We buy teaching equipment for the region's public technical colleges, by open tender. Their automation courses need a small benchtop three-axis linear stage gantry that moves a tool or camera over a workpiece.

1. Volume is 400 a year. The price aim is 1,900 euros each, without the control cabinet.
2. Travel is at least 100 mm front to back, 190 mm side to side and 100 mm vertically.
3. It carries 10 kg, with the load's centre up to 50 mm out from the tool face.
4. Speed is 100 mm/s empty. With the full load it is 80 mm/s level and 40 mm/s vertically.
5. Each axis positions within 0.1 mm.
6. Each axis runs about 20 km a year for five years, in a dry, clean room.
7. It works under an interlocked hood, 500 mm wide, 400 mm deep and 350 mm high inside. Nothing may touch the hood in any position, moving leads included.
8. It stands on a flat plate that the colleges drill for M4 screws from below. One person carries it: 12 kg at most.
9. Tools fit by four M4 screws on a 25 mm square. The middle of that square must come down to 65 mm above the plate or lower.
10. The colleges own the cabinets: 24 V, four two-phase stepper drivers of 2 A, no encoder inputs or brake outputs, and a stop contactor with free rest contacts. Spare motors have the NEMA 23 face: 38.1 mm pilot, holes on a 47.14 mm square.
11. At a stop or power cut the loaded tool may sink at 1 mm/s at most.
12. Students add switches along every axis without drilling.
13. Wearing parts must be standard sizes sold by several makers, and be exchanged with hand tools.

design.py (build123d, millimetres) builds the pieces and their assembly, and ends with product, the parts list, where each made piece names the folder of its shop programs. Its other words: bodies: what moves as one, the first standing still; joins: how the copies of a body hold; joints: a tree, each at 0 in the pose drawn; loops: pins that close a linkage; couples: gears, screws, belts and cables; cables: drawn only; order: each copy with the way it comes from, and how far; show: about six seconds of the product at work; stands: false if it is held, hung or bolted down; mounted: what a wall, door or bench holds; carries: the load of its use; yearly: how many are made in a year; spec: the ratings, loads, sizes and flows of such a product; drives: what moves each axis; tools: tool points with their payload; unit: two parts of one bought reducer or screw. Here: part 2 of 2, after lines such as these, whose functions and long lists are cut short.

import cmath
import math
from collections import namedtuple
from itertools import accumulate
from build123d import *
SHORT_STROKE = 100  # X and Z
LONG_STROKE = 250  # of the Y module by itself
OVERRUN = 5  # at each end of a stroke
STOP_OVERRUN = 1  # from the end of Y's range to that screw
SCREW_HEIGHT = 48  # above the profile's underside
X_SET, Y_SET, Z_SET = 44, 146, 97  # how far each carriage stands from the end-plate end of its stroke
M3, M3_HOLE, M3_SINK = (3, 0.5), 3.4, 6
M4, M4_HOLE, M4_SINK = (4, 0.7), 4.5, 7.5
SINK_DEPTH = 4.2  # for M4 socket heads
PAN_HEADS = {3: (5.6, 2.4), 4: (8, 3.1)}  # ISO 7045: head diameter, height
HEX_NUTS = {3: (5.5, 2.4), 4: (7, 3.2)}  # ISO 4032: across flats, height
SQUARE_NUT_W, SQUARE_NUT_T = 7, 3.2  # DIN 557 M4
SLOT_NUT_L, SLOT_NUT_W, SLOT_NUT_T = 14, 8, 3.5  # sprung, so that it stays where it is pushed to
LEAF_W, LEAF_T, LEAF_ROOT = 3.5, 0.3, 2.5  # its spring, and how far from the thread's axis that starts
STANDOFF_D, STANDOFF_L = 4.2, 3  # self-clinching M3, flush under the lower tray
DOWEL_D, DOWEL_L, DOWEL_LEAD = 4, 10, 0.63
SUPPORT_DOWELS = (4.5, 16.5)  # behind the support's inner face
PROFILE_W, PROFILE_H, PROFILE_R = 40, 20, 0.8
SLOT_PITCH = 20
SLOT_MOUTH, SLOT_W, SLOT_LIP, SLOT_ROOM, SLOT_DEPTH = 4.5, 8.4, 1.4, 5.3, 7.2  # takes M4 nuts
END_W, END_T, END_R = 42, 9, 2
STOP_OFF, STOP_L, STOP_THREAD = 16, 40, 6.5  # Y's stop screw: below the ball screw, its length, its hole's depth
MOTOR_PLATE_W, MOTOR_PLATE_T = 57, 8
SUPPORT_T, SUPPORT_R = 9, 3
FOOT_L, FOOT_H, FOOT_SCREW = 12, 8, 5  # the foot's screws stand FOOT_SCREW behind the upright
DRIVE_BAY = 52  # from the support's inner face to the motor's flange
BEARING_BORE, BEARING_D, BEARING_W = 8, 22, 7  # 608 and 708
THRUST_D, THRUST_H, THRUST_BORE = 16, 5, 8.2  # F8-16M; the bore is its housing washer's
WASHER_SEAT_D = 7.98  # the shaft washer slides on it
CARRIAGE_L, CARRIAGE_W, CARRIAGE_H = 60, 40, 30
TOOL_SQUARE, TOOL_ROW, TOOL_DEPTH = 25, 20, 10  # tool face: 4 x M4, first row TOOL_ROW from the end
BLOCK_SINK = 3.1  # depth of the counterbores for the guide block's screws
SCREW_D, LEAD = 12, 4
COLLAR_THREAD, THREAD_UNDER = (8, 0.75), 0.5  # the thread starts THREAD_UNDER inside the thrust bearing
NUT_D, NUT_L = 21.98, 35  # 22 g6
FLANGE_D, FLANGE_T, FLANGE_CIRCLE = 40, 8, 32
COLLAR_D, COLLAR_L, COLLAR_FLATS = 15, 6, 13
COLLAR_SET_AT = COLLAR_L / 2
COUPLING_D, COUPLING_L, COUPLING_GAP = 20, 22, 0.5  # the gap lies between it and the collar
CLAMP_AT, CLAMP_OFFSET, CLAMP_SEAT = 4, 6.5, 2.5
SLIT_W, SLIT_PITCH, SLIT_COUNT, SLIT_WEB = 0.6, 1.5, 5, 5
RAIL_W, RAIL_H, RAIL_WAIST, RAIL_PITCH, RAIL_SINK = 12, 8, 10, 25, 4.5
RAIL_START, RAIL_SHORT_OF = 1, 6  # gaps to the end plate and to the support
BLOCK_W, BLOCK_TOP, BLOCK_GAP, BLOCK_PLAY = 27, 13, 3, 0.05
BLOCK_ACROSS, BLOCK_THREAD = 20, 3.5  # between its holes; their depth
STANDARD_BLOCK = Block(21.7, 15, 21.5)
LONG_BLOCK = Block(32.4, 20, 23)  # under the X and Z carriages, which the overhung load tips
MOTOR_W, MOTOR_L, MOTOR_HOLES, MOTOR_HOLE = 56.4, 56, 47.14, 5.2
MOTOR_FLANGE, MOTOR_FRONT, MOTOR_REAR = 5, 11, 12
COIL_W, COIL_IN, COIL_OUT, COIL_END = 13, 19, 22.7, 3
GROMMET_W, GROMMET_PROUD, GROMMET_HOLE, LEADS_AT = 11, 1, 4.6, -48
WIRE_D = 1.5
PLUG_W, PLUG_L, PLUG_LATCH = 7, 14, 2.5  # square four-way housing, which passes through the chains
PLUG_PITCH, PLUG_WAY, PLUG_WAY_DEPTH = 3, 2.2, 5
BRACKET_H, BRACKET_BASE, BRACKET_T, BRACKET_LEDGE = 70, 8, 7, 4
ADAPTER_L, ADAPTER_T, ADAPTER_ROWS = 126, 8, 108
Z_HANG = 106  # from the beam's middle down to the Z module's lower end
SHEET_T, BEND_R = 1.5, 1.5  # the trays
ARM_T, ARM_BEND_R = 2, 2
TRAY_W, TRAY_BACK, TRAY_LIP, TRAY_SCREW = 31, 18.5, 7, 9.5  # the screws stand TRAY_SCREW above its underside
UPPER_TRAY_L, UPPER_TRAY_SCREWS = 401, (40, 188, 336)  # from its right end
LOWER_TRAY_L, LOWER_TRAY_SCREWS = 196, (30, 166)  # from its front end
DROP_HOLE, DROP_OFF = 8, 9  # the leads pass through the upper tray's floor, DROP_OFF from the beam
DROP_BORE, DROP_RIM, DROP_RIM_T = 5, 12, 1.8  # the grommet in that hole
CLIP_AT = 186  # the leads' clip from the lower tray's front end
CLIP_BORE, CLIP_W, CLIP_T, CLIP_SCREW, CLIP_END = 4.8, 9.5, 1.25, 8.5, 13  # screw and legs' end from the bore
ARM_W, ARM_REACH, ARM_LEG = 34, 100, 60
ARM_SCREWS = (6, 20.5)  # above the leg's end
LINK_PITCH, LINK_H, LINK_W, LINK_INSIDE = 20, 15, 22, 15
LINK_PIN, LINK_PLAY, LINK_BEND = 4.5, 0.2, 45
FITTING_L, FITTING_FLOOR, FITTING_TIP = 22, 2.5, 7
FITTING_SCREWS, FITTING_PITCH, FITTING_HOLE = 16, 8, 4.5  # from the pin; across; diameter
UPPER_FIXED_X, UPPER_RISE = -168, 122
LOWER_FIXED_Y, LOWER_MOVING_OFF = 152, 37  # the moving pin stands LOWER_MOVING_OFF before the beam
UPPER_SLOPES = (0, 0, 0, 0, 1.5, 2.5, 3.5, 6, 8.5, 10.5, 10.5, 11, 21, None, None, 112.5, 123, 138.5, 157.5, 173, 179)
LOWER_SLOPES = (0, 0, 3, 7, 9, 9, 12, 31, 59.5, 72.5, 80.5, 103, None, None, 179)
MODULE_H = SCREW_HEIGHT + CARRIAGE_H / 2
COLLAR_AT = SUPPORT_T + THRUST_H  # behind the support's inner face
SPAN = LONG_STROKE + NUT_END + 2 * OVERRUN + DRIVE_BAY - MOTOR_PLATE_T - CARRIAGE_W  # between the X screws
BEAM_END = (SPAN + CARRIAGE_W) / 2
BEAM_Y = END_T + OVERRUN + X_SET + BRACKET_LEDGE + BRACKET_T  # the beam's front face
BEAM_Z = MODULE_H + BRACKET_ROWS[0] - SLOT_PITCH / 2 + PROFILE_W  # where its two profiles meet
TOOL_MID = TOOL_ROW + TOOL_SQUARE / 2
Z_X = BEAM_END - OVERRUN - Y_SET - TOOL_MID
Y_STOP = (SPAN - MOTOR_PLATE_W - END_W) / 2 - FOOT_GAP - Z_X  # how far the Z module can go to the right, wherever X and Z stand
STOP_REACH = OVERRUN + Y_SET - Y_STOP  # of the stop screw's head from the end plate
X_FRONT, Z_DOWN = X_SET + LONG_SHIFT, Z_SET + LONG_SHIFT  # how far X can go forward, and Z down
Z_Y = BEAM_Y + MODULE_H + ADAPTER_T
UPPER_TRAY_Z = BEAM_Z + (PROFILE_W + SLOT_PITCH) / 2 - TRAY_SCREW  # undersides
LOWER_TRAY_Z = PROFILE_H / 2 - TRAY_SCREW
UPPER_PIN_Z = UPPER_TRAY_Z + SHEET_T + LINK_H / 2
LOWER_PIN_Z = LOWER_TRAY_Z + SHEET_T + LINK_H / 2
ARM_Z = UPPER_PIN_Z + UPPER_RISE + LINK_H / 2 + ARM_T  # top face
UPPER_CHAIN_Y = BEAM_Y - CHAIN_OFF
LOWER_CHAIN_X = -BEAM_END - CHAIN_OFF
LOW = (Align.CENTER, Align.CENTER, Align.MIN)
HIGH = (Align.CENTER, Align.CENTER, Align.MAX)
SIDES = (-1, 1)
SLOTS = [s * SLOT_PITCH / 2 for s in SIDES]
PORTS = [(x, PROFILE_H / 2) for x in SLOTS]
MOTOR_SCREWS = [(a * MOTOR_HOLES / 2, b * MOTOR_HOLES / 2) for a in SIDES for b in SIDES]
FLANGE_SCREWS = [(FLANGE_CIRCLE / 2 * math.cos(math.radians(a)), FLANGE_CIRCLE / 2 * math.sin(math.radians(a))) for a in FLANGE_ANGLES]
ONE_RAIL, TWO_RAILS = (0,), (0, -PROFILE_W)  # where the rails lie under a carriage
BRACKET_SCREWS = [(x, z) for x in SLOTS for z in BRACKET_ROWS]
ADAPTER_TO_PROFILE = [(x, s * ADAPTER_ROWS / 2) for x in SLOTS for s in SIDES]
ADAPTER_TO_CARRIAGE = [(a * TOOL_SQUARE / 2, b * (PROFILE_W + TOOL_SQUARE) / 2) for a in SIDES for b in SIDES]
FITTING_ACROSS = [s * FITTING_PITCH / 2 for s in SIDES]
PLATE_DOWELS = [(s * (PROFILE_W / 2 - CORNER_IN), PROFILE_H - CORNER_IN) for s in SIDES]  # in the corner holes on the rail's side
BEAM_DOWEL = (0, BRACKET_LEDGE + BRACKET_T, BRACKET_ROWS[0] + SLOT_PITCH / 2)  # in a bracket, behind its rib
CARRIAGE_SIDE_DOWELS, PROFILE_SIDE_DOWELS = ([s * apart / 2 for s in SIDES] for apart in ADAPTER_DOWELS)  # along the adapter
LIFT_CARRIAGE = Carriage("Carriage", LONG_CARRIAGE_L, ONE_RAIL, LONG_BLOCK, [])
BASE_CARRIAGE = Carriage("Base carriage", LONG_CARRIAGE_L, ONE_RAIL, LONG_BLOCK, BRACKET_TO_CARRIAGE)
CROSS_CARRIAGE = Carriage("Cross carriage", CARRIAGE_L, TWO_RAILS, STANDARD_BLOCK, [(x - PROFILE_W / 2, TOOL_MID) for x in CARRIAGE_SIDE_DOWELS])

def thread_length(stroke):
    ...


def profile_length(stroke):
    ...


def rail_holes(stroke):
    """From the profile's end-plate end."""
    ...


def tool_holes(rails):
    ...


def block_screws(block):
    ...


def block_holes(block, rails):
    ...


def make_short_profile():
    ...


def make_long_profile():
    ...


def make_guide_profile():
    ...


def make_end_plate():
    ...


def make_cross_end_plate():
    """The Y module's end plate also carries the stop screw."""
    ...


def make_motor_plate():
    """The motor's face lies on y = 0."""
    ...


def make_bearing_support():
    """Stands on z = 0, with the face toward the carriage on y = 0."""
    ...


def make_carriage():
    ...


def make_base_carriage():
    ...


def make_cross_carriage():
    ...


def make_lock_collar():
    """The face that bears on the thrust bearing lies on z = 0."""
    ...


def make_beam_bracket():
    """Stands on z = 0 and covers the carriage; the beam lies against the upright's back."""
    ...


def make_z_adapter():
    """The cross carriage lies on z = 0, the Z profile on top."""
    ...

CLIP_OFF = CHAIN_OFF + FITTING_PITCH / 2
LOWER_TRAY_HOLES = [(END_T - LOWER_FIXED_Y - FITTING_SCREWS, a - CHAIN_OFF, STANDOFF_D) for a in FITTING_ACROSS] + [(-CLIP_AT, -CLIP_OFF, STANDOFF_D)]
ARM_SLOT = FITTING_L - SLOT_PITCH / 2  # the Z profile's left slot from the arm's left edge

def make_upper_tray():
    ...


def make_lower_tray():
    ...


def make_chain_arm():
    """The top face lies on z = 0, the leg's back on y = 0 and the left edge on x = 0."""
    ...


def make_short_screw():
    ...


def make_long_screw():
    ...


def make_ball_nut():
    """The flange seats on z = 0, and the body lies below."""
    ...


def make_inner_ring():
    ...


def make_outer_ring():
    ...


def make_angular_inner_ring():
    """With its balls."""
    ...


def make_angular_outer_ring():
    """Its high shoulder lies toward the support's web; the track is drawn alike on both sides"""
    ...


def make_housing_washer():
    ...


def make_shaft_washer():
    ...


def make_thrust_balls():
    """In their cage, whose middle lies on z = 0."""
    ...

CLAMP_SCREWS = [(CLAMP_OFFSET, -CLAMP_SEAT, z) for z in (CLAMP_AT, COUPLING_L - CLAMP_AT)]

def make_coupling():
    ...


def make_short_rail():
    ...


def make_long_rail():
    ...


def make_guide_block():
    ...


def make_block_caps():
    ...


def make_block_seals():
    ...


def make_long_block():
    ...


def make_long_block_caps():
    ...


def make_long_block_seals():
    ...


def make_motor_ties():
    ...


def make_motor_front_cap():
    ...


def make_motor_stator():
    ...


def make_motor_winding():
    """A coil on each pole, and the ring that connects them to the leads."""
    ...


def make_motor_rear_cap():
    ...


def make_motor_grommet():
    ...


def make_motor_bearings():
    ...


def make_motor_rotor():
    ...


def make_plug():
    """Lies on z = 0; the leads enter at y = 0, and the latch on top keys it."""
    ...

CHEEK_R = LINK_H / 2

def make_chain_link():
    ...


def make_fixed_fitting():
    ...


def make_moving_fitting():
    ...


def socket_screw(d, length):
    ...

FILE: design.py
def pan_screw(d, length):
    head, height = PAN_HEADS[d]
    with BuildPart() as screw:
        Cylinder(head / 2, height, align=LOW)
        fillet(screw.edges().sort_by(Axis.Z)[-1], 0.45 * d)
        with Locations((0, 0, -length)):
            Cylinder(d / 2, length, align=LOW)
        with BuildSketch(Plane.XY.offset(height)):
            Rectangle(d, d / 4)
            Rectangle(d / 4, d)
        extrude(amount=-0.45 * d, mode=Mode.SUBTRACT)
    return screw.part


def make_standoff():
    with BuildPart() as standoff:
        Cylinder(STANDOFF_D / 2, STANDOFF_L, align=LOW)
        Hole(M3[0] / 2)
    return standoff.part


def make_set_screw():
    """ISO 4026 M3 x 3"""
    with BuildPart() as screw:
        with Locations((0, 0, -3)):
            Cylinder(1.5, 3, align=LOW)
        chamfer(screw.edges().sort_by(Axis.Z)[0], 0.35)
        with BuildSketch():
            RegularPolygon(0.75, 6, major_radius=False)
        extrude(amount=-1.2, mode=Mode.SUBTRACT)
    return screw.part


def make_tray_grommet():
    """The sheet's middle lies on z = 0."""
    with BuildPart() as grommet:
        with Locations(*[(0, 0, s * (SHEET_T + DROP_RIM_T) / 2) for s in SIDES]):
            Cylinder(DROP_RIM / 2, DROP_RIM_T)
        fillet(grommet.edges().filter_by(GeomType.CIRCLE), 0.4 * DROP_RIM_T)
        Cylinder(DROP_HOLE / 2, SHEET_T)
        Hole(DROP_BORE / 2)
    return grommet.part


def make_lead_clip():
    """A nylon P-clip, drawn shut. Its screw stands on the origin, and the leads run along x."""
    loop = CLIP_BORE / 2 + CLIP_T
    with BuildPart() as clip:
        with BuildSketch(Plane.YZ):
            with Locations((CLIP_SCREW, 0)):
                Rectangle(CLIP_END, 2 * CLIP_T, align=(Align.MAX, Align.MIN))
            with Locations((CLIP_SCREW, loop)):
                Circle(loop)
                Circle(CLIP_BORE / 2, mode=Mode.SUBTRACT)
        extrude(amount=CLIP_W / 2, both=True)
        Hole(FITTING_HOLE / 2)
    return clip.part


def hex_nut(d):
    flats, height = HEX_NUTS[d]
    with BuildPart() as nut:
        with BuildSketch():
            RegularPolygon(flats / 2, 6, major_radius=False)
            Circle(d / 2, mode=Mode.SUBTRACT)
        extrude(amount=height)
    return nut.part


def make_square_nut():
    """The face that bears on the slot's lips lies on z = 0, and the nut below it."""
    with BuildPart() as nut:
        Box(SQUARE_NUT_W, SQUARE_NUT_W, SQUARE_NUT_T, align=HIGH)
        Hole(M4[0] / 2)
    return nut.part


def make_slot_nut():
    """Lies like a square nut, along y. Its leaf spring is drawn as fitted, pressed up by the slot's floor."""
    root, tip = (LEAF_ROOT, -SLOT_NUT_T), (SLOT_NUT_L / 2, SLOT_LIP - SLOT_DEPTH)
    with BuildPart() as nut:
        Box(SLOT_NUT_W, SLOT_NUT_L, SLOT_NUT_T, align=HIGH)
        with BuildSketch(Plane.YZ):
            Polygon(root, tip, (tip[0], tip[1] + LEAF_T), (root[0], root[1] + LEAF_T), align=None)
        extrude(amount=LEAF_W / 2, both=True)
        Hole(M4[0] / 2)
    return nut.part


def make_dowel():
    """The end with the lead lies on z = 0."""
    r = DOWEL_D / 2
    with BuildPart() as pin:
        with Locations((0, 0, DOWEL_LEAD)):
            Cylinder(r, DOWEL_L - DOWEL_LEAD, align=LOW)
        fillet(pin.edges().sort_by(Axis.Z)[-1], 0.08 * DOWEL_D)
        Cone(r - DOWEL_LEAD * math.tan(math.radians(15)), r, DOWEL_LEAD, align=LOW)
    return pin.part


# ================================================================ where the copies stand

Copy = namedtuple("Copy", "piece body step place")
Module = namedtuple("Module", "name plane stroke set fixed moving carriage")
COPIES = []
ALONG = Rot(-90, 0, 0)  # turns z toward the motor
BACK = Rot(90, 0, 0)  # turns z toward the end plate
UNDER = Rot(180, 0, 0)

LEFT, RIGHT, BEAM, LIFT = MODULES = (
    Module("left", Plane((-SPAN / 2, 0, 0)), SHORT_STROKE, X_SET, "base", "beam", BASE_CARRIAGE),
    Module("right", Plane((SPAN / 2, 0, 0)), SHORT_STROKE, X_SET, "base", "beam", BASE_CARRIAGE),
    Module("cross", Plane((BEAM_END + END_T, BEAM_Y, BEAM_Z - PROFILE_W / 2), (0, 0, -1), (0, 1, 0)), LONG_STROKE, Y_SET, "beam", "saddle", CROSS_CARRIAGE),
    Module("lift", Plane((Z_X, Z_Y, BEAM_Z - Z_HANG), (-1, 0, 0), (0, 1, 0)), SHORT_STROKE, Z_SET, "saddle", "slide", LIFT_CARRIAGE),
)
GUIDE = BEAM._replace(name="guide", plane=Plane(BEAM.plane.origin + (0, 0, PROFILE_W), (0, 0, -1), (0, 1, 0)))  # the beam's upper profile


def put(piece, body, step, frame, *spots):
    COPIES.extend(Copy(piece, body, step, frame * spot) for spot in spots or [Location()])


def placed(piece, shape):
    return [copy.place * shape for copy in COPIES if copy.piece == piece]


def carriage_place(m):
    return m.plane.location * Pos(0, END_T + OVERRUN + m.set, SCREW_HEIGHT)


def motor_place(m):
    return m.plane.location * Pos(0, END_T + thread_length(m.stroke) + DRIVE_BAY, SCREW_HEIGHT) * BACK


def put_slot_nuts(m, piece, *mouths):
    """mouths: places on the profile's faces, in the product's frame, with z outward. Each nut lies along its slot."""
    for mouth in mouths:
        outward = Plane(mouth).z_dir
        put(piece, m.fixed, f"{m.name} slot nuts", Plane(mouth.position, m.plane.y_dir.cross(outward), outward).location, Pos(0, 0, -SLOT_LIP))


def put_dowels(body, host, frame, *spots):
    """host: the step of the piece that they are pressed into. spots: on its face, with z outward."""
    put("Dowel", body, f"{host} dowels", frame, *[spot * Pos(0, 0, -DOWEL_L / 2) for spot in spots])


def put_guide(m):
    size, at, block = "Short" if m.stroke == SHORT_STROKE else "Long", m.plane.location, m.carriage.block
    put("Guide profile" if m is GUIDE else f"{size} profile", m.fixed, f"{m.name} profile", at, Pos(0, END_T, 0))
    put("Base rail" if m.carriage is BASE_CARRIAGE else f"{size} rail", m.fixed, f"{m.name} rail", at, Pos(0, END_T + RAIL_START, PROFILE_H))
    put("Rail screw", m.fixed, f"{m.name} rail screws", at, *[Pos(0, END_T + y, PROFILE_H + RAIL_H - RAIL_SINK) for y in rail_holes(m.stroke)])
    for piece in ("Long block", "Long block caps", "Long block seals") if block is LONG_BLOCK else ("Guide block", "Block caps", "Block seals"):
        put(piece, m.moving, f"{m.name} block", carriage_place(m), Pos(0, block.at, PROFILE_H - SCREW_HEIGHT))
    put("Block screw", m.moving, f"{m.name} block screws", carriage_place(m), *[Pos(x, y, CARRIAGE_H / 2 - BLOCK_SINK) for x, y in block_holes(block, ONE_RAIL)])


def put_drive(m):
    at, name, rotor = m.plane.location, m.name, f"{m.name} screw"
    support = END_T + thread_length(m.stroke)
    on_axis = lambda y: at * Pos(0, y, SCREW_HEIGHT) * ALONG
    put("Short screw" if m.stroke == SHORT_STROKE else "Long screw", rotor, f"{name} screw", on_axis(END_T))
    flange = carriage_place(m) * Pos(0, m.carriage.length, 0) * ALONG
    put("Ball nut", m.moving, f"{name} nut", flange)
    put(m.carriage.piece, m.moving, f"{name} carriage", carriage_place(m))
    for x, y in m.carriage.dowels:
        put_dowels(m.moving, f"{name} carriage", carriage_place(m), Pos(x, y, CARRIAGE_H / 2))
    put("Flange screw", m.moving, f"{name} flange screws", flange, *[Pos(x, y, FLANGE_T) for x, y in FLANGE_SCREWS])
    put("Cross end plate" if m is BEAM else "End plate", m.fixed, f"{name} end plate", at)
    put_dowels(m.fixed, f"{name} end plate", at, *[Pos(x, END_T, z) * ALONG for x, z in PLATE_DOWELS])
    put("Plate screw", m.fixed, f"{name} end screws", at, *[Pos(x, SINK_DEPTH, z) * BACK for x, z in PORTS])
    put("Outer ring", m.fixed, f"{name} end outer ring", on_axis(END_T - BEARING_W))
    put("Inner ring", rotor, f"{name} end inner ring", on_axis(END_T - BEARING_W))
    put("Bearing support", m.fixed, f"{name} support", at, Pos(0, support, PROFILE_H))
    put_dowels(m.fixed, f"{name} support", at, *[Pos(0, support + y, PROFILE_H) * UNDER for y in SUPPORT_DOWELS])
    foot = [at * Pos(x, support + SUPPORT_T + FOOT_SCREW, PROFILE_H) for x in SLOTS]
    put("Foot screw", m.fixed, f"{name} foot screws", Location(), *[spot * Pos(0, 0, FOOT_H - SINK_DEPTH) for spot in foot])
    put_slot_nuts(m, "Slot nut", *foot)
    put("Angular outer ring", m.fixed, f"{name} angular outer ring", on_axis(support))
    put("Angular inner ring", rotor, f"{name} angular inner ring", on_axis(support))
    collar = on_axis(support + COLLAR_AT)
    put("Housing washer", m.fixed, f"{name} thrust bearing", on_axis(support + SUPPORT_T))
    put("Thrust balls", rotor, f"{name} thrust bearing", collar, Pos(0, 0, -THRUST_H / 2))
    put("Shaft washer", rotor, f"{name} thrust bearing", collar, UNDER)
    put("Lock collar", rotor, f"{name} collar", collar)
    put("Set screw", rotor, f"{name} set screw", collar, Pos(0, -WASHER_SEAT_D / 2 - 3, COLLAR_SET_AT) * BACK)
    coupling = collar * Pos(0, 0, COLLAR_L + COUPLING_GAP)
    put("Coupling", rotor, f"{name} coupling", coupling)
    put("Clamp screw", rotor, f"{name} clamp screws", coupling, *[Pos(spot) * BACK for spot in CLAMP_SCREWS])
    plate = at * Pos(0, support + DRIVE_BAY, 0)
    put("Motor plate", m.fixed, f"{name} motor plate", plate)
    put_dowels(m.fixed, f"{name} motor plate", plate, *[Pos(x, -MOTOR_PLATE_T, z) * BACK for x, z in PLATE_DOWELS])
    put("Plate screw", m.fixed, f"{name} motor plate screws", plate, *[Pos(x, -SINK_DEPTH, z) * ALONG for x, z in PORTS])
    for piece in ("front cap", "stator", "winding", "rear cap", "grommet", "bearings", "ties"):
        put(f"Motor {piece}", m.fixed, f"{name} motor", motor_place(m))
    put("Motor rotor", rotor, f"{name} rotor", motor_place(m))
    put("Motor screw", m.fixed, f"{name} motor screws", motor_place(m), *[Pos(x, y, -MOTOR_FLANGE) * UNDER for x, y in MOTOR_SCREWS])


for module in (*MODULES, GUIDE):
    put_guide(module)
for module in MODULES:
    put_drive(module)

# The cross carriage meets the stop screw's head before the Z module can touch the right base module.
STOP = BEAM.plane.location * Pos(STOP_OFF, END_T, SCREW_HEIGHT) * ALONG
put("Stop screw", "beam", "stop screw", STOP, Pos(0, 0, STOP_REACH - M4[0]))
put("Stop nut", "beam", "stop nut", STOP, Rot(0, 0, 90))

# The brackets carry the beam: two rows of screws and a dowel in its lower profile, one row in the upper.
for module in (LEFT, RIGHT):
    base = carriage_place(module) * Pos(0, 0, CARRIAGE_H / 2)
    put("Beam bracket", "beam", f"{module.name} bracket", base)
    put_dowels("beam", f"{module.name} bracket", base, Pos(BEAM_DOWEL) * ALONG)
    put("Seat screw", "beam", "bracket seat screws", base, *[Pos(x, y, BRACKET_BASE - SINK_DEPTH) for x, y in tool_holes(ONE_RAIL)])
    put("Beam screw", "beam", "beam screws", base, *[Pos(x, BRACKET_LEDGE + SINK_DEPTH, z) * BACK for x, z in BRACKET_SCREWS])
    for x, z in BRACKET_SCREWS:
        put_slot_nuts(BEAM if MODULE_H + z < BEAM_Z else GUIDE, "Slot nut", base * Pos(x, BRACKET_LEDGE + BRACKET_T, z) * BACK)

# The adapter holds the Z module on the cross carriage.
ADAPTER = LIFT.plane.location * Pos(0, Z_HANG, -ADAPTER_T)
put("Z adapter", "saddle", "adapter", ADAPTER)
put_dowels("saddle", "adapter", ADAPTER, *[Pos(0, y, ADAPTER_T) for y in PROFILE_SIDE_DOWELS])
put("Seat screw", "saddle", "adapter seat screws", ADAPTER, *[Pos(x, y, ADAPTER_T - SINK_DEPTH) for x, y in ADAPTER_TO_CARRIAGE])
put("Foot screw", "saddle", "adapter screws", ADAPTER, *[Pos(x, y, SINK_DEPTH) * UNDER for x, y in ADAPTER_TO_PROFILE])
put_slot_nuts(LIFT, "Slot nut", *[ADAPTER * Pos(x, y, ADAPTER_T) * UNDER for x, y in ADAPTER_TO_PROFILE])

# Trays and arm
UPPER_TRAY = Pos(BEAM_END, BEAM_Y, UPPER_TRAY_Z)
LOWER_TRAY = Pos(-BEAM_END, END_T, LOWER_TRAY_Z) * Rot(0, 0, -90)
ARM = Pos(Z_X - FITTING_L, Z_Y, ARM_Z)
for piece, module, frame, thickness, spots in (
    ("Upper tray", GUIDE, UPPER_TRAY, SHEET_T, [Pos(-x, 0, TRAY_SCREW) for x in UPPER_TRAY_SCREWS]),
    ("Lower tray", LEFT, LOWER_TRAY, SHEET_T, [Pos(-x, 0, TRAY_SCREW) for x in LOWER_TRAY_SCREWS]),
    ("Chain arm", LIFT, ARM, ARM_T, [Pos(ARM_SLOT, 0, z - ARM_LEG) for z in ARM_SCREWS]),
):
    put(piece, module.fixed, piece.lower(), frame)
    put("Pan screw", module.fixed, f"{piece.lower()} screws", frame, *[spot * BACK * Pos(0, 0, thickness) for spot in spots])
    put_slot_nuts(module, "Slot nut", *[frame * spot * BACK for spot in spots])
put("Standoff", "base", "standoffs", LOWER_TRAY, *[Pos(x, y, 0) for x, y, _ in LOWER_TRAY_HOLES])
CLIP = LOWER_TRAY * Pos(-CLIP_AT, -CLIP_OFF, SHEET_T)
put("Lead clip", "base", "lead clip", CLIP)
put("Tray screw", "base", "lead clip screw", CLIP, Pos(0, 0, 2 * CLIP_T))
DROP = (LOWER_CHAIN_X, BEAM_Y - DROP_OFF, UPPER_TRAY_Z + SHEET_T / 2)
put("Tray grommet", "beam", "tray grommet", Pos(DROP))

# The plates close the slots, so the nuts by which the user bolts the base down are put in beforehand
MOUNTING_AT = (30, profile_length(SHORT_STROKE) - 30)
for module in (LEFT, RIGHT):
    put_slot_nuts(module, "Mounting nut", *[module.plane.location * Pos(x, END_T + y, 0) * UNDER for x in SLOTS for y in MOUNTING_AT])

# Spare nuts for the user's switches and fittings lie loose in the slots, in rows. Each row: module, mouth of the first, way along the slot, count.
SIDE_SLOT = Pos(PROFILE_W / 2, 0, PROFILE_H / 2) * Rot(0, 90, 0)
SLOT_FLOOR = Pos(0, 0, (SQUARE_NUT_W - SLOT_W) / 2)  # in a level slot they sink to its lower wall
NEXT_TO_NUT = (SLOT_NUT_L + SQUARE_NUT_W) / 2  # from a slot nut's screw to a spare nut that touches it
SPARE_ROWS = (
    *[(m, Pos(0, END_T + profile_length(SHORT_STROKE) - SQUARE_NUT_W, 0) * SIDE_SLOT, -1, 7) for m in (LEFT, RIGHT)],
    (LIFT, Pos(0, END_T + SQUARE_NUT_W / 2, PROFILE_H) * Rot(0, 180, 0) * SIDE_SLOT, 1, 8),
    *[(LIFT, Pos(x, Z_HANG + ADAPTER_ROWS / 2 + NEXT_TO_NUT, 0) * UNDER, 1, 3) for x in SLOTS],
    *[(BEAM, Pos(x, END_T + CARRIAGE_W + SQUARE_NUT_W / 2, 0) * UNDER, 1, 2) for x in SLOTS],
    *[(BEAM, Pos(x, END_T + SPAN + (CARRIAGE_W - SLOT_PITCH) / 2 - NEXT_TO_NUT, 0) * UNDER, 1, 1) for x in SLOTS],
)
for module, first, toward, count in SPARE_ROWS:
    frame = module.plane.location if module is LIFT else SLOT_FLOOR * module.plane.location
    put_slot_nuts(module, "Spare nut", *[frame * Pos(0, toward * k * SQUARE_NUT_W, 0) * first for k in range(count)])


def chain_places(fixed, moving, slopes):
    """Each link's place, from the fixed fitting's and the moving fitting's."""
    end = (fixed.inverse() * moving).position
    step = lambda slope: LINK_PITCH * complex(math.cos(math.radians(slope)), math.sin(math.radians(slope)))
    gap = complex(end.X, end.Z) - sum(step(s) for s in slopes if s is not None)
    heading, knee = math.degrees(math.atan2(gap.imag, gap.real)), math.degrees(math.acos(abs(gap) / (2 * LINK_PITCH)))
    closing, pin, places = [heading - knee, heading + knee], 0j, []
    for slope in slopes:
        slope = closing.pop(0) if slope is None else slope
        places.append((fixed * Pos(pin.real, 0, pin.imag) * Rot(0, -slope, 0), slope))
        pin += step(slope)
    return places


Chain = namedtuple("Chain", "name on to fixed moving slopes meet")
UPPER, LOWER = CHAINS = (
    Chain("upper", "beam", "saddle", Pos(UPPER_FIXED_X, UPPER_CHAIN_Y, UPPER_PIN_Z),
          Pos(Z_X, UPPER_CHAIN_Y, UPPER_PIN_Z + UPPER_RISE) * Rot(0, 180, 0), UPPER_SLOPES, 16),
    Chain("lower", "base", "beam", Pos(LOWER_CHAIN_X, LOWER_FIXED_Y, LOWER_PIN_Z) * Rot(0, 0, -90),
          Pos(LOWER_CHAIN_X, BEAM_Y - LOWER_MOVING_OFF, UPPER_TRAY_Z - LINK_H / 2) * Rot(0, 0, -90) * Rot(0, 180, 0), LOWER_SLOPES, 11),
)
LINKS = {c.name: [(f"{c.name} link {k + 1}", *link) for k, link in enumerate(chain_places(c.fixed, c.moving, c.slopes))] for c in CHAINS}
for chain in CHAINS:
    for body, place, _ in LINKS[chain.name]:
        put("Chain link", body, f"{chain.name} chain", place)
    for piece, body, frame, way in (("Fixed fitting", chain.on, chain.fixed, -1), ("Moving fitting", chain.to, chain.moving, 1)):
        step = f"{chain.name} {piece.lower()}"
        heads = [Pos(way * FITTING_SCREWS, y, FITTING_FLOOR - CHEEK_R) for y in FITTING_ACROSS]
        put(piece, body, step, frame)
        put("Tray screw" if body == "base" else "Fitting screw", body, f"{step} screws", frame, *heads)
        if body != "base":
            put("Fitting nut", body, f"{step} nuts", frame, *[head * Pos(0, 0, -FITTING_FLOOR - (ARM_T if body == "saddle" else SHEET_T)) * UNDER for head in heads])

# The plugs lie on the table, under and beside the base motors
PLUG_Y, PLUG_OFF = 274, 10
PLUGS = {"left": Pos(-SPAN / 2 - PLUG_OFF, PLUG_Y, 0), "right": Pos(SPAN / 2 - PLUG_OFF, PLUG_Y, 0), "cross": Pos(-232, PLUG_Y, 0), "lift": Pos(-212, PLUG_Y, 0)}
put("Plug", "base", "plugs", Location(), *PLUGS.values())


if __name__ == "__main__":
    assembly = Compound(children=[
        *placed("Short profile", make_short_profile()),  # Short profile
        *placed("Long profile", make_long_profile()),  # Long profile
        *placed("Guide profile", make_guide_profile()),  # Guide profile
        *placed("End plate", make_end_plate()),  # End plate
        *placed("Cross end plate", make_cross_end_plate()),  # Cross end plate
        *placed("Motor plate", make_motor_plate()),  # Motor plate
        *placed("Bearing support", make_bearing_support()),  # Bearing support
        *placed("Carriage", make_carriage()),  # Carriage
        *placed("Base carriage", make_base_carriage()),  # Base carriage
        *placed("Cross carriage", make_cross_carriage()),  # Cross carriage
        *placed("Lock collar", make_lock_collar()),  # Lock collar
        *placed("Beam bracket", make_beam_bracket()),  # Beam bracket
        *placed("Z adapter", make_z_adapter()),  # Z adapter
        *placed("Upper tray", make_upper_tray()),  # Upper tray
        *placed("Lower tray", make_lower_tray()),  # Lower tray
        *placed("Chain arm", make_chain_arm()),  # Chain arm
        *placed("Short screw", make_short_screw()),  # Short screw
        *placed("Long screw", make_long_screw()),  # Long screw
        *placed("Ball nut", make_ball_nut()),  # Ball nut
        *placed("Inner ring", make_inner_ring()),  # Inner ring
        *placed("Outer ring", make_outer_ring()),  # Outer ring
        *placed("Angular inner ring", make_angular_inner_ring()),  # Angular inner ring
        *placed("Angular outer ring", make_angular_outer_ring()),  # Angular outer ring
        *placed("Housing washer", make_housing_washer()),  # Housing washer
        *placed("Thrust balls", make_thrust_balls()),  # Thrust balls
        *placed("Shaft washer", make_shaft_washer()),  # Shaft washer
        *placed("Coupling", make_coupling()),  # Coupling
        *placed("Short rail", make_short_rail()),  # Short rail
        *placed("Long rail", make_long_rail()),  # Long rail
        *placed("Guide block", make_guide_block()),  # Guide block
        *placed("Block caps", make_block_caps()),  # Block caps
        *placed("Block seals", make_block_seals()),  # Block seals
        *placed("Base rail", make_short_rail()),  # Base rail
        *placed("Long block", make_long_block()),  # Long block
        *placed("Long block caps", make_long_block_caps()),  # Long block caps
        *placed("Long block seals", make_long_block_seals()),  # Long block seals
        *placed("Motor front cap", make_motor_front_cap()),  # Motor front cap
        *placed("Motor stator", make_motor_stator()),  # Motor stator
        *placed("Motor winding", make_motor_winding()),  # Motor winding
        *placed("Motor rear cap", make_motor_rear_cap()),  # Motor rear cap
        *placed("Motor grommet", make_motor_grommet()),  # Motor grommet
        *placed("Motor bearings", make_motor_bearings()),  # Motor bearings
        *placed("Motor ties", make_motor_ties()),  # Motor ties
        *placed("Motor rotor", make_motor_rotor()),  # Motor rotor
        *placed("Plug", make_plug()),  # Plug
        *placed("Chain link", make_chain_link()),  # Chain link

        *placed("Fixed fitting", make_fixed_fitting()),  # Fixed fitting
        *placed("Moving fitting", make_moving_fitting()),  # Moving fitting
        *placed("Rail screw", socket_screw(3, 8)),  # Rail screw
        *placed("Clamp screw", socket_screw(3, 8)),  # Clamp screw
        *placed("Block screw", socket_screw(3, 30)),  # Block screw
        *placed("Beam screw", socket_screw(4, 8)),  # Beam screw
        *placed("Foot screw", socket_screw(4, 10)),  # Foot screw
        *placed("Seat screw", socket_screw(4, 12)),  # Seat screw
        *placed("Motor screw", socket_screw(4, 12)),  # Motor screw
        *placed("Plate screw", socket_screw(4, 16)),  # Plate screw
        *placed("Flange screw", socket_screw(4, 16)),  # Flange screw
        *placed("Stop screw", socket_screw(4, STOP_L)),  # Stop screw
        *placed("Stop nut", hex_nut(4)),  # Stop nut
        *placed("Dowel", make_dowel()),  # Dowel
        *placed("Pan screw", pan_screw(4, 8)),  # Pan screw
        *placed("Fitting screw", pan_screw(3, 8)),  # Fitting screw
        *placed("Tray screw", pan_screw(3, 4)),  # Tray screw
        *placed("Standoff", make_standoff()),  # Standoff
        *placed("Tray grommet", make_tray_grommet()),  # Tray grommet
        *placed("Lead clip", make_lead_clip()),  # Lead clip
        *placed("Set screw", make_set_screw()),  # Set screw
        *placed("Fitting nut", hex_nut(3)),  # Fitting nut
        *placed("Slot nut", make_slot_nut()),  # Slot nut
        *placed("Spare nut", make_square_nut()),  # Spare nut
        *placed("Mounting nut", make_slot_nut()),  # Mounting nut
    ])


# ================================================================ the product

NAMES = [f"{c.piece}-{sum(d.piece == c.piece for d in COPIES[:k + 1])}" for k, c in enumerate(COPIES)]


def named(*steps):
    return [name for name, copy in zip(NAMES, COPIES) if copy.step in steps]


def one(step):
    return named(step)[0]


def nuts_in(m):
    """Name and place of each nut in a profile's slots, from the end plate's end on."""
    nuts = [(name, copy.place.position) for name, copy in zip(NAMES, COPIES) if copy.step == f"{m.name} slot nuts"]
    return sorted(nuts, key=lambda nut: round(nut[1].dot(m.plane.y_dir), 3))


def point(place, *local):
    return [round(v, 3) for v in (place * Pos(*local or (0, 0, 0))).position]


def way(place, *local):
    return [round(b - a, 4) for a, b in zip(place.position, (place * Pos(*local)).position)]


def thread(male, size, start, end):
    return {"male": male, "d": size[0], "pitch": size[1], "from": list(start), "to": list(end)}


def made(name, material, finish):
    return {name: {"folder": name.lower().replace(" ", "_"), "material": material, "finish": finish}}


def bought(name, material, finish, grams, *threads):
    return {"bought": name, "material": material, "finish": finish, "grams": grams, **({"threads": list(threads)} if threads else {})}


MOTOR = "NEMA 23 stepper motor 57 x 56, D shaft 6.35, 0.93 N m, 2.0 A, 1.32 ohm"
BALL_SCREW = "ball screw and nut 12 x 4, C7, short nut 22 x 35, ends machined to order, 3.9 kN"
GUIDEWAY = "profile rail and carriage miniature 12, standard, 2.84 kN"
LONG_GUIDEWAY = "profile rail and carriage miniature 12, long, 3.72 kN"
ANGULAR_BEARING = "angular contact ball bearing 708 A, 8 x 22 x 7, sealed, static 1.5 kN"
THRUST_BEARING = "thrust ball bearing F8-16M, 8 x 16 x 5, static 4.9 kN"
DRAG_CHAIN = "drag chain 10 x 15, pitch 20, with end fittings"
SLOT_NUT = bought("T-slot nut for profile, M4, 14 x 8 x 3.5, slide-in with leaf spring, steel", "steel", "zinc steel", 2.7, thread(False, M4, (0, 0, 0), (0, 0, -SLOT_NUT_T)))


def screw_piece(stroke, grams):
    end = thread_length(stroke)
    return bought(BALL_SCREW, "bearing steel", "bright steel", grams, thread(True, (SCREW_D, LEAD), (0, 0, 0), (0, 0, end)),
                  thread(True, COLLAR_THREAD, (0, 0, end + COLLAR_AT - THREAD_UNDER), (0, 0, end + COLLAR_AT + COLLAR_L)))


def block_threads(block):
    return [thread(False, M3, (x, y, BLOCK_TOP), (x, y, BLOCK_TOP - BLOCK_THREAD)) for x, y in block_screws(block)]


PIECES = {
    **made("Short profile", "aluminium 6063-T6", "aluminium"),
    **made("Long profile", "aluminium 6063-T6", "aluminium"),
    **made("Guide profile", "aluminium 6063-T6", "aluminium"),
    **made("End plate", "aluminium 6061-T6", "black anodised"),
    **made("Cross end plate", "aluminium 6061-T6", "black anodised"),
    **made("Motor plate", "aluminium 6061-T6", "black anodised"),
    **made("Bearing support", "aluminium 6061-T6", "black anodised"),
    **made("Carriage", "aluminium 6061-T6", "black anodised"),
    **made("Base carriage", "aluminium 6061-T6", "black anodised"),
    **made("Cross carriage", "aluminium 6061-T6", "black anodised"),
    **made("Beam bracket", "aluminium 6061-T6", "black anodised"),
    **made("Z adapter", "aluminium 6061-T6", "black anodised"),
    **made("Lock collar", "free-cutting steel 11SMnPb30", "zinc steel"),
    **made("Upper tray", "steel DC01", "zinc steel"),
    **made("Lower tray", "steel DC01", "zinc steel"),
    **made("Chain arm", "structural steel S355", "zinc steel"),
    "Short screw": screw_piece(SHORT_STROKE, 150),
    "Long screw": screw_piece(LONG_STROKE, 265),
    "Ball nut": bought(BALL_SCREW, "bearing steel", "grey steel", 107, thread(False, (SCREW_D, LEAD), (0, 0, FLANGE_T - NUT_L), (0, 0, FLANGE_T))),
    "Inner ring": {"bought": "BEARING 608"},
    "Outer ring": {"bought": "BEARING 608"},
    "Angular inner ring": bought(ANGULAR_BEARING, "bearing steel", "bright steel", 4),
    "Angular outer ring": bought(ANGULAR_BEARING, "bearing steel", "bright steel", 8),
    "Housing washer": bought(THRUST_BEARING, "bearing steel", "ground steel", 1.7),
    "Thrust balls": bought(THRUST_BEARING, "bearing steel balls in a brass cage", "bright steel", 1),
    "Shaft washer": bought(THRUST_BEARING, "bearing steel", "ground steel", 1.7),
    "Coupling": bought("slit clamp coupling 20 x 22, bores 6.35, relieved under the slits, 2 N m", "aluminium 7075-T6", "aluminium", 14,
                       *[thread(False, M3, (x, SLIT_W / 2, z), (x, COUPLING_D / 2 - CLAMP_SEAT, z)) for x, _, z in CLAMP_SCREWS]),
    "Short rail": bought(LONG_GUIDEWAY, "bearing steel", "ground steel", 114),
    "Long rail": bought(GUIDEWAY, "bearing steel", "ground steel", 211),
    "Guide block": bought(GUIDEWAY, "bearing steel", "ground steel", 31, *block_threads(STANDARD_BLOCK)),
    "Block caps": bought(GUIDEWAY, "acetal (POM)", "#1fa585 plastic", 2),
    "Block seals": bought(GUIDEWAY, "rubber NBR", "#d8353c plastic", 1),
    "Base rail": bought(LONG_GUIDEWAY, "bearing steel", "ground steel", 114),
    "Long block": bought(LONG_GUIDEWAY, "bearing steel", "ground steel", 51, *block_threads(LONG_BLOCK)),
    "Long block caps": bought(LONG_GUIDEWAY, "acetal (POM)", "#1fa585 plastic", 2),
    "Long block seals": bought(LONG_GUIDEWAY, "rubber NBR", "#d8353c plastic", 1),
    "Motor front cap": bought(MOTOR, "die-cast aluminium", "aluminium", 62),
    "Motor stator": bought(MOTOR, "laminated steel", "black paint", 310),
    "Motor winding": bought(MOTOR, "copper", "copper", 60),
    "Motor rear cap": bought(MOTOR, "die-cast aluminium", "aluminium", 48),
    "Motor grommet": bought(MOTOR, "rubber", "black rubber", 0.5),
    "Motor bearings": bought(MOTOR, "bearing steel", "bright steel", 15),
    "Motor ties": bought(MOTOR, "steel", "zinc steel", 12),
    "Motor rotor": bought(MOTOR, "laminated steel", "ground steel", 190),
    "Plug": bought("keyed crimp plug, 2 x 2 ways, pitch 3, 250 V 5 A", "PA6", "black plastic", 1),
    "Tray grommet": {**bought("rubber grommet for an 8 mm hole, 8 x 5, 1.5 mm panel", "rubber", "black rubber", 0.5), "flexible": True},
    "Lead clip": bought("nylon P-clip 4.8 mm, band 9.5 wide", "PA6", "black plastic", 0.5),
    "Chain link": bought(DRAG_CHAIN, "PA6-GF30", "black plastic", 3.3),
    "Fixed fitting": bought(DRAG_CHAIN, "PA6-GF30", "black plastic", 3.3),
    "Moving fitting": bought(DRAG_CHAIN, "PA6-GF30", "black plastic", 3.3),
    # Screws and nuts are set with threadlocker
    **{name: {"bought": size, "finish": "stainless steel"} for name, size in {
        "Rail screw": "ISO4762 M3x8", "Clamp screw": "ISO4762 M3x8", "Block screw": "ISO4762 M3x30", "Beam screw": "ISO4762 M4x8",
        "Foot screw": "ISO4762 M4x10", "Seat screw": "ISO4762 M4x12", "Motor screw": "ISO4762 M4x12", "Plate screw": "ISO4762 M4x16",
        "Flange screw": "ISO4762 M4x16", "Pan screw": "ISO7045 M4x8", "Fitting screw": "ISO7045 M3x8", "Tray screw": "ISO7045 M3x4",
        "Set screw": "ISO4026 M3x3", "Fitting nut": "ISO4032 M3", "Stop screw": "ISO4762 M4x40", "Stop nut": "ISO4032 M4"}.items()},
    "Dowel": bought("hardened dowel pin 4 m6 x 10, steel, ISO 8734", "hardened steel, 60 HRC", "ground steel", 0.99),
    "Standoff": {"bought": "STANDOFF M3x3", "finish": "zinc steel"},
    "Slot nut": SLOT_NUT,
    "Spare nut": bought("square nut DIN 557 M4", "steel", "zinc steel", 0.9, thread(False, M4, (0, 0, 0), (0, 0, -SQUARE_NUT_T))),
    "Mounting nut": SLOT_NUT,
}

BODIES = {"base": []}
for name, copy in zip(NAMES, COPIES):
    BODIES.setdefault(copy.body, []).append(name)

# ---------------------------------------------------------------- joints
AXIS_OF = {"left": "X", "right": "X", "cross": "Y", "lift": "Z"}  # each is positive toward its motor
RANGES = {"X": [-X_FRONT, SHORT_STROKE - X_FRONT], "Y": [STOP_OVERRUN - Y_STOP, LONG_STROKE - Y_SET], "Z": [-Z_DOWN, SHORT_STROKE - Z_DOWN]}
# X runs on both base rails and Y on both beam rails; each is one slide
JOINTS = [{"name": AXIS_OF[m.name], "type": "slide", "on": m.fixed, "moves": m.moving, "at": point(carriage_place(m), 0, m.carriage.block.at, BLOCK_TOP + PROFILE_H - SCREW_HEIGHT),
           "axis": way(m.plane.location, 0, 1, 0), "range": RANGES[AXIS_OF[m.name]]} for m in (LEFT, BEAM, LIFT)]
JOINTS += [{"name": f"{m.name} screw", "type": "hinge", "on": m.fixed, "moves": f"{m.name} screw", "at": point(motor_place(m)), "axis": way(m.plane.location, 0, 1, 0)} for m in MODULES]
LOOPS = []
for chain in CHAINS:
    parts = [(chain.on, chain.fixed, 0), *LINKS[chain.name], (chain.to, chain.moving, 180)]
    for k, ((before, _, before_slope), (after, place, slope)) in enumerate(zip(parts, parts[1:])):
        if k == chain.meet:
            LOOPS.append({"between": [before, after], "at": point(place), "axis": way(place, 0, -1, 0)})
            continue
        on, moves, side = (before, after, -1) if k < chain.meet else (after, before, 1)
        bent = round(slope - before_slope, 2)
        hinge = {"name": f"{chain.name} pin {k}", "type": "hinge", "on": on, "moves": moves, "at": point(place), "axis": way(place, 0, side, 0), "range": [-bent, LINK_BEND - bent], "limp": True}
        JOINTS.insert(len(JOINTS) - max(0, k - chain.meet - 1), hinge)

JOINS = [[standoff, one("lower tray"), "press"] for standoff in named("standoffs")]
JOINS += [[name, one(copy.step.removesuffix(" dowels")), "press"] for name, copy in zip(NAMES, COPIES) if copy.piece == "Dowel"]
for m in MODULES:
    JOINS += [[one(f"{m.name} {bearing} inner ring"), one(f"{m.name} screw"), "press"] for bearing in ("end", "angular")]
    JOINS += [[one(f"{m.name} coupling"), one(f"{m.name} {shaft}"), "clamp"] for shaft in ("screw", "rotor")]
    for nut, spot in nuts_in(m):  # unused nuts lie in a level slot; in an upright one each lies on the nut below, or on the end plate
        if not nut.startswith("Slot"):
            below = [other for other, at in nuts_in(m) if at.Z < spot.Z and (spot - at).length < NEXT_TO_NUT + 0.1]
            JOINS.append([nut, (below + named("lift end plate"))[0] if m is LIFT else one(f"{m.name} profile"), "rests"])

# ---------------------------------------------------------------- order of assembly
EAST, WEST, REAR, FRONT, ABOVE, BELOW = [1, 0, 0], [-1, 0, 0], [0, 1, 0], [0, -1, 0], [0, 0, 1], [0, 0, -1]


def step(what, side=None, travel=40):
    """what: one step's copies, several steps' in a tuple, or "@group"."""
    copies = [what] if what[0] == "@" else named(*what) if isinstance(what, tuple) else named(what)
    return {"put": copies, **({"from": side, "travel": travel} if side else {})}


def over_lip(what, side):
    return {"put": named(what), "path": [[12 * v for v in side], [0, 0, 30]]}


def group(name, *steps):
    return {"group": name, "steps": list(steps)}


def dowelled(host, side, *more):
    """A piece with its dowels pressed in from that side."""
    return group(host, step(host), step(f"{host} dowels", side, 20), *more)


def onto_dowels(name):
    """A module comes down behind its dowels, and then forward onto them."""
    return {"put": [f"@{name}"], "path": [[0, DOWEL_L, 0], [0, 0, 200]]}


def sides(m):
    """Toward the motor, toward the end plate, toward the carriage, toward the profile."""
    return [way(m.plane.location, *v) for v in ((0, 1, 0), (0, -1, 0), (0, 0, 1), (0, 0, -1))]


def guide_steps(m):
    n, (motor, end, top, _), length = m.name, sides(m), profile_length(m.stroke)
    nuts = [{"put": [nut], "from": motor, "travel": length + 10} for nut, _ in nuts_in(m)]  # each slot nut is pushed to its place, where its spring keeps it
    return [step(f"{n} profile"), *nuts, step(f"{n} rail", top), step(f"{n} rail screws", top), step(f"{n} block", end, length)]


def module_group(m):
    n, (motor, end, top, under), length = m.name, sides(m), profile_length(m.stroke)
    stop = [step("stop nut", motor), step("stop screw", motor, 50)] if m is BEAM else []
    return group(
        f"{n} module", *guide_steps(m), dowelled(f"{n} support", under),
        group(f"{n} spindle", step((f"{n} screw", f"{n} nut")), step(f"{n} carriage", end, length), step(f"{n} flange screws", motor),
              *([step(f"{n} carriage dowels", top, 20)] if m.carriage.dowels else []),
              step((f"{n} end outer ring", f"{n} end inner ring"), end), step((f"{n} angular outer ring", f"{n} angular inner ring"), motor), step(f"@{n} support", motor)),
        step(f"@{n} spindle", top, 60), step(f"{n} foot screws", top, 50),
        dowelled(f"{n} end plate", motor, *stop), step(f"@{n} end plate", end, 60), step(f"{n} end screws", end),
        step(f"{n} thrust bearing", motor), step(f"{n} collar", motor), step(f"{n} set screw", top),  # the collar is turned up until the screw has no end play
        step(f"{n} block screws", top),  # only now, when the screw lies in both bearings and has centred the carriage on its block
        step(f"{n} coupling", motor), dowelled(f"{n} motor plate", end), step(f"@{n} motor plate", motor), step(f"{n} motor plate screws", motor),
        step((f"{n} motor", f"{n} rotor"), motor), step(f"{n} motor screws", motor, 70), step(f"{n} clamp screws", top),
    )


ORDER = [
    module_group(LEFT), step("@left module"), module_group(RIGHT), step("@right module", ABOVE, 100),
    group("lower tray", step("lower tray"), step("standoffs", BELOW)), step("@lower tray", WEST), over_lip("lower tray screws", WEST),
    dowelled("left bracket", REAR), step("@left bracket", ABOVE), dowelled("right bracket", REAR), step("@right bracket", ABOVE), step("bracket seat screws", ABOVE, 80),
    group("beam", module_group(BEAM), step("@cross module"), group("guide", *guide_steps(GUIDE)), step("@guide", ABOVE, 60), step("guide block screws", REAR)),
    onto_dowels("beam"), step("beam screws", FRONT),  # the right base module is bolted down last, where the beam has put it
    dowelled("adapter", REAR), step("@adapter", REAR), step("adapter seat screws", REAR),
    module_group(LIFT), onto_dowels("lift module"), step("adapter screws", FRONT),
    step("upper tray", FRONT), over_lip("upper tray screws", FRONT), step("tray grommet", ABOVE),
    step("chain arm", FRONT), step("chain arm screws", FRONT),
    step("lower fixed fitting", ABOVE), step("lower fixed fitting screws", ABOVE),
    step("lower moving fitting", BELOW), step("lower moving fitting screws", BELOW), step("lower moving fitting nuts", ABOVE),
    step("upper fixed fitting", ABOVE), step("upper fixed fitting screws", ABOVE), step("upper fixed fitting nuts", BELOW, 20),
    step("upper moving fitting", BELOW), step("upper moving fitting screws", BELOW), step("upper moving fitting nuts", ABOVE),
    *[{"put": [link], "in_place": "opened"} for link in named("upper chain", "lower chain")],  # each comes whole and snaps onto its fittings
    step("lead clip", ABOVE), step("lead clip screw", ABOVE), step("plugs", REAR),
]

# ---------------------------------------------------------------- leads
# A waypoint: body, point, heading, a way across it, and where the four leads lie in that section.
BUNDLE = [(a * (WIRE_D + 0.1) / 2, b * (WIRE_D + 0.1) / 2) for b in SIDES for a in SIDES]
CLIPPED = [(0, 0), *[(1.15 * WIRE_D * math.cos(k * math.tau / 7), 1.15 * WIRE_D * math.sin(k * math.tau / 7)) for k in range(7)]]  # eight, squeezed


def flat(pitch):
    return [((k - 1.5) * pitch, 0) for k in range(4)]


def run(body, origin, across, *rows, lay=BUNDLE):
    """rows: (x, y, z from origin, heading)."""
    return [(body, [o + v for o, v in zip(origin, row[:3])], row[3], across, lay) for row in rows]


def at_motor(m):
    motor = motor_place(m)
    out, across = way(motor, 0, -1, 0), way(motor, 1, 0, 0)
    return [(m.fixed, point(motor, 0, -r, LEADS_AT), out, across, BUNDLE) for r in (COIL_OUT - 1, MOTOR_W / 2 + GROMMET_PROUD)]


def at_plug(m):
    ways = [(a * PLUG_PITCH / 2, b * PLUG_PITCH / 2) for b in SIDES for a in SIDES]
    return [("base", point(PLUGS[m.name], 0, y, PLUG_W / 2), REAR, EAST, ways) for y in (-3, PLUG_WAY_DEPTH)]


def in_chain(chain, layer):
    """From the moving fitting to the fixed one. In the fittings the leads rise over the screw heads."""
    links = [(body, place, LINK_PITCH / 2, layer) for body, place, _ in reversed(LINKS[chain.name])]
    spots = [(chain.to, chain.moving, FITTING_SCREWS, layer + 1), *links, (chain.on, chain.fixed, -FITTING_SCREWS, layer + 1)]
    return [(body, point(place, x, 0, z), way(place, -1, 0, 0), way(place, 0, 1, 0), flat(2.2)) for body, place, x, z in spots]


def coiled(m):
    """A base motor's leads lie under it in a coil, round their plug."""
    middle = point(PLUGS[m.name], PLUG_OFF, 0, 0)
    turns = ((27, 4, 3, FRONT), (0, -22, 2, WEST), (-27, 4, 2, REAR), (0, 31, 2, EAST), (24, 4, 6.5, FRONT), (3, -17, 6, WEST))
    return at_motor(m) + run("base", middle, REAR, (11, 19, 7, [1, 0, -0.4])) + run("base", middle, ABOVE, *turns) + at_plug(m)


def to_table(m, lay):
    """From the lower chain through the clip, which takes any pull on the plug."""
    bore = point(CLIP, 0, CLIP_SCREW, CLIP_BORE / 2 + CLIP_T)
    return run("base", bore, EAST, *[(0, s * CLIP_W / 2, 0, REAR) for s in SIDES], lay=lay) + at_plug(m)


HANK = (Z_X - FITTING_L, UPPER_CHAIN_Y, ARM_Z)  # the spare length of the Z leads is wound up at the arm's tip
ROUTES = {
    "left": coiled(LEFT),
    "right": coiled(RIGHT),
    "cross": at_motor(BEAM) + run("beam", DROP, ABOVE, (-36, 16, -36, [0.5, -0.6, 0.6]), (-14, 14, -14, [1, 0, 0.5])) + in_chain(LOWER, 2) + to_table(BEAM, CLIPPED[4:]),
    "lift": at_motor(LIFT) + run("saddle", HANK, WEST, (17, 78, 17, [-0.15, -1, -0.35]), (9, 44, 4, [-0.3, -1, 0]), lay=flat(2.8))
    + run("saddle", HANK, REAR, (-8, 24, 5, [-1, -0.4, 0]), (-19, 22, -7, BELOW), (-19, 21, -21, BELOW), (-11.5, 19, -29, EAST), (-4, 17, -21, ABOVE),
          (-4, 15, -6, ABOVE), (-12, 12, 2, [-1, -0.3, 0]), (-20, 6, -5, [0, -0.6, -1]), (-10, 0, -11, EAST))
    + in_chain(UPPER, 0) + run("beam", DROP, WEST, (0, 0, DROP_RIM_T, BELOW), (0, 0, -1, BELOW)) + in_chain(LOWER, -1.5) + to_table(LIFT, CLIPPED[:4]),
}


def lead(route, k):
    through = []
    for body, spot, heading, across, lay in route:
        heading, across = Vector(heading).normalized(), Vector(across).normalized()
        place = Vector(spot) + across * lay[k][0] + heading.cross(across) * lay[k][1]
        through.append([body, [round(v, 2) for v in place], [round(v, 3) for v in heading]])
    return through


# ---------------------------------------------------------------- at work


def rolled(chain, travel):
    """The bend at each of a chain's pins, with its moving end that much further from the fixed one."""
    slopes = [slope for _, _, slope in LINKS[chain.name]]
    count, end = len(slopes), (chain.fixed.inverse() * chain.moving).position
    slope_at = lambda k: 0 if k < 0 else 180 if k >= count else slopes[k]
    whole, part = divmod(-travel / 2 / LINK_PITCH, 1)  # the loop rolls on by half the travel
    moved = [0, *[slope_at(k + int(whole)) * (1 - part) + slope_at(k + int(whole) + 1) * part for k in range(count)], 180]
    bends = [min(b - a, LINK_BEND - 1) for a, b in zip(moved, moved[1:])]
    for turn in range(900):  # the pins that are off their stops give way until the chain meets its fitting
        pins = [0j, *accumulate(cmath.rect(LINK_PITCH, math.radians(a)) for a in accumulate(bends[:count]))]
        miss, give = complex(end.X + travel, end.Z) - pins[-1], [b * (LINK_BEND - b) for b in bends]
        middle = sum(g * p for g, p in zip(give, pins)) / sum(give)
        arms = [1j * (middle - p) * math.pi / 180 for p in pins]
        error, rates = ((180 - sum(bends), [1] * len(bends)), (miss.real, [a.real for a in arms]), (miss.imag, [a.imag for a in arms]))[turn % 3]
        share = 0.3 * error / sum(g * r * r for g, r in zip(give, rates))
        bends = [b + share * g * r for b, g, r in zip(bends, give, rates)]
    return bends


def pose(x, y, z):
    """The axes, and the chains as they lie there. Three pins in each bend find their own angles."""
    joints = {"X": x, "Y": y, "Z": z}
    for chain, travel in ((LOWER, -x), (UPPER, -y)):
        for k, (now, rest) in enumerate(zip(rolled(chain, travel), rolled(chain, 0))):
            if abs(k - chain.meet) not in (0, 2):
                joints[f"{chain.name} pin {k}"] = round(now - rest, 2)
    return joints


def moves(*stations):
    """stations: (X, Y, Z, seconds to get there)"""
    show = []
    for start, (*goal, seconds) in zip(((0, 0, 0), *stations), stations):
        parts = max(1, math.ceil(max(abs(goal[0] - start[0]), abs(goal[1] - start[1])) / 25))
        for k in range(1, parts + 1):
            show.append({"move": pose(*[round(a + (b - a) * k / parts, 1) for a, b in zip(start, goal)]), "seconds": round(seconds / parts, 2), "steady": parts > 1})
    return show


(FRONT_END, REAR_END), (RIGHT_END, LEFT_END), (BOTTOM, TOP) = RANGES.values()
THRUST, PAYLOAD = 565, 10  # N a screw; kg
SPEED = 100  # mm/s when empty; under full load it is 80 lying and 40 standing
product = {
    "name": "Three-axis ball screw gantry",
    "yearly": 400,
    "pieces": PIECES,
    "bodies": BODIES,
    "joins": JOINS,
    "joints": JOINTS,
    "loops": LOOPS,
    "couples": [{"follows": f"{m.name} screw", "drive": AXIS_OF[m.name], "ratio": -360 / LEAD, "between": [one(f"{m.name} screw"), one(f"{m.name} nut")], "unit": True} for m in MODULES],
    # X has two motors, and each is listed with its own thrust. Dowels take it from each support into the profile.
    "drives": [{"joint": AXIS_OF[m.name], "by": [f"Motor stator-{k}", f"Motor rotor-{k}"], "rated": THRUST, "peak": THRUST, "speed": SPEED, "brake": False}
               for k, m in enumerate(MODULES, 1)],
    "tools": [{"on": one("lift carriage"), "at": point(carriage_place(LIFT), 0, TOOL_MID, CARRIAGE_H / 2), "payload_kg": PAYLOAD}],
    "carries": [{"on": [one("lift carriage")], "newtons": round(9.81 * PAYLOAD)}],
    # A cabinet of its own holds the fused supply, 24 V 8.3 A, the stop button that cuts it, the controller and four drivers set to 2 A
    # The stop button drops a contactor, as a power cut does. Its rest contacts short both phases of the Z motor, which then brakes the screw:
    # at 0.08 N m per rad/s against the full load's 0.058 N m, Z creeps at under 0.5 mm/s and cannot fall
    # Left and right X motors: drivers X1 and X2 on the same pulses, by their own leads to Plug-1 and Plug-2.
    # Y motor: driver Y, through the lower chain to Plug-3. Z motor: driver Z, through both chains to Plug-4.
    # Each has four leads of 0.5 mm2: black and green for phase A, red and blue for phase B. There is no brake, encoder or switch.
    "cables": [{"d": WIRE_D, "finish": f"{colour} plastic", "through": lead(route, k)}
               for route in ROUTES.values() for k, colour in enumerate(("#e0405a", "#2fd0c0", "#2f6fe0", "black"))],
    "order": ORDER,
    "show": moves((FRONT_END, LEFT_END, TOP, 1.1), (FRONT_END, LEFT_END, BOTTOM, 1), (FRONT_END, LEFT_END, BOTTOM / 2, 0.5),
                  (REAR_END, RIGHT_END, BOTTOM / 2, 2.2), (REAR_END, RIGHT_END, BOTTOM, 0.5), (0, 0, 0, 1.2)),
    "stands": False,  # it is bolted to the user's plate by the mounting nuts
    "mounted": [one("left profile"), one("right profile")],
    "spec": {
        "grams": 9500,
        "volts": 24,
        "mates": [[one("left motor plate"), "NEMA 23"], [one("lift carriage"), f"holes {TOOL_SQUARE}"]],
    },
}
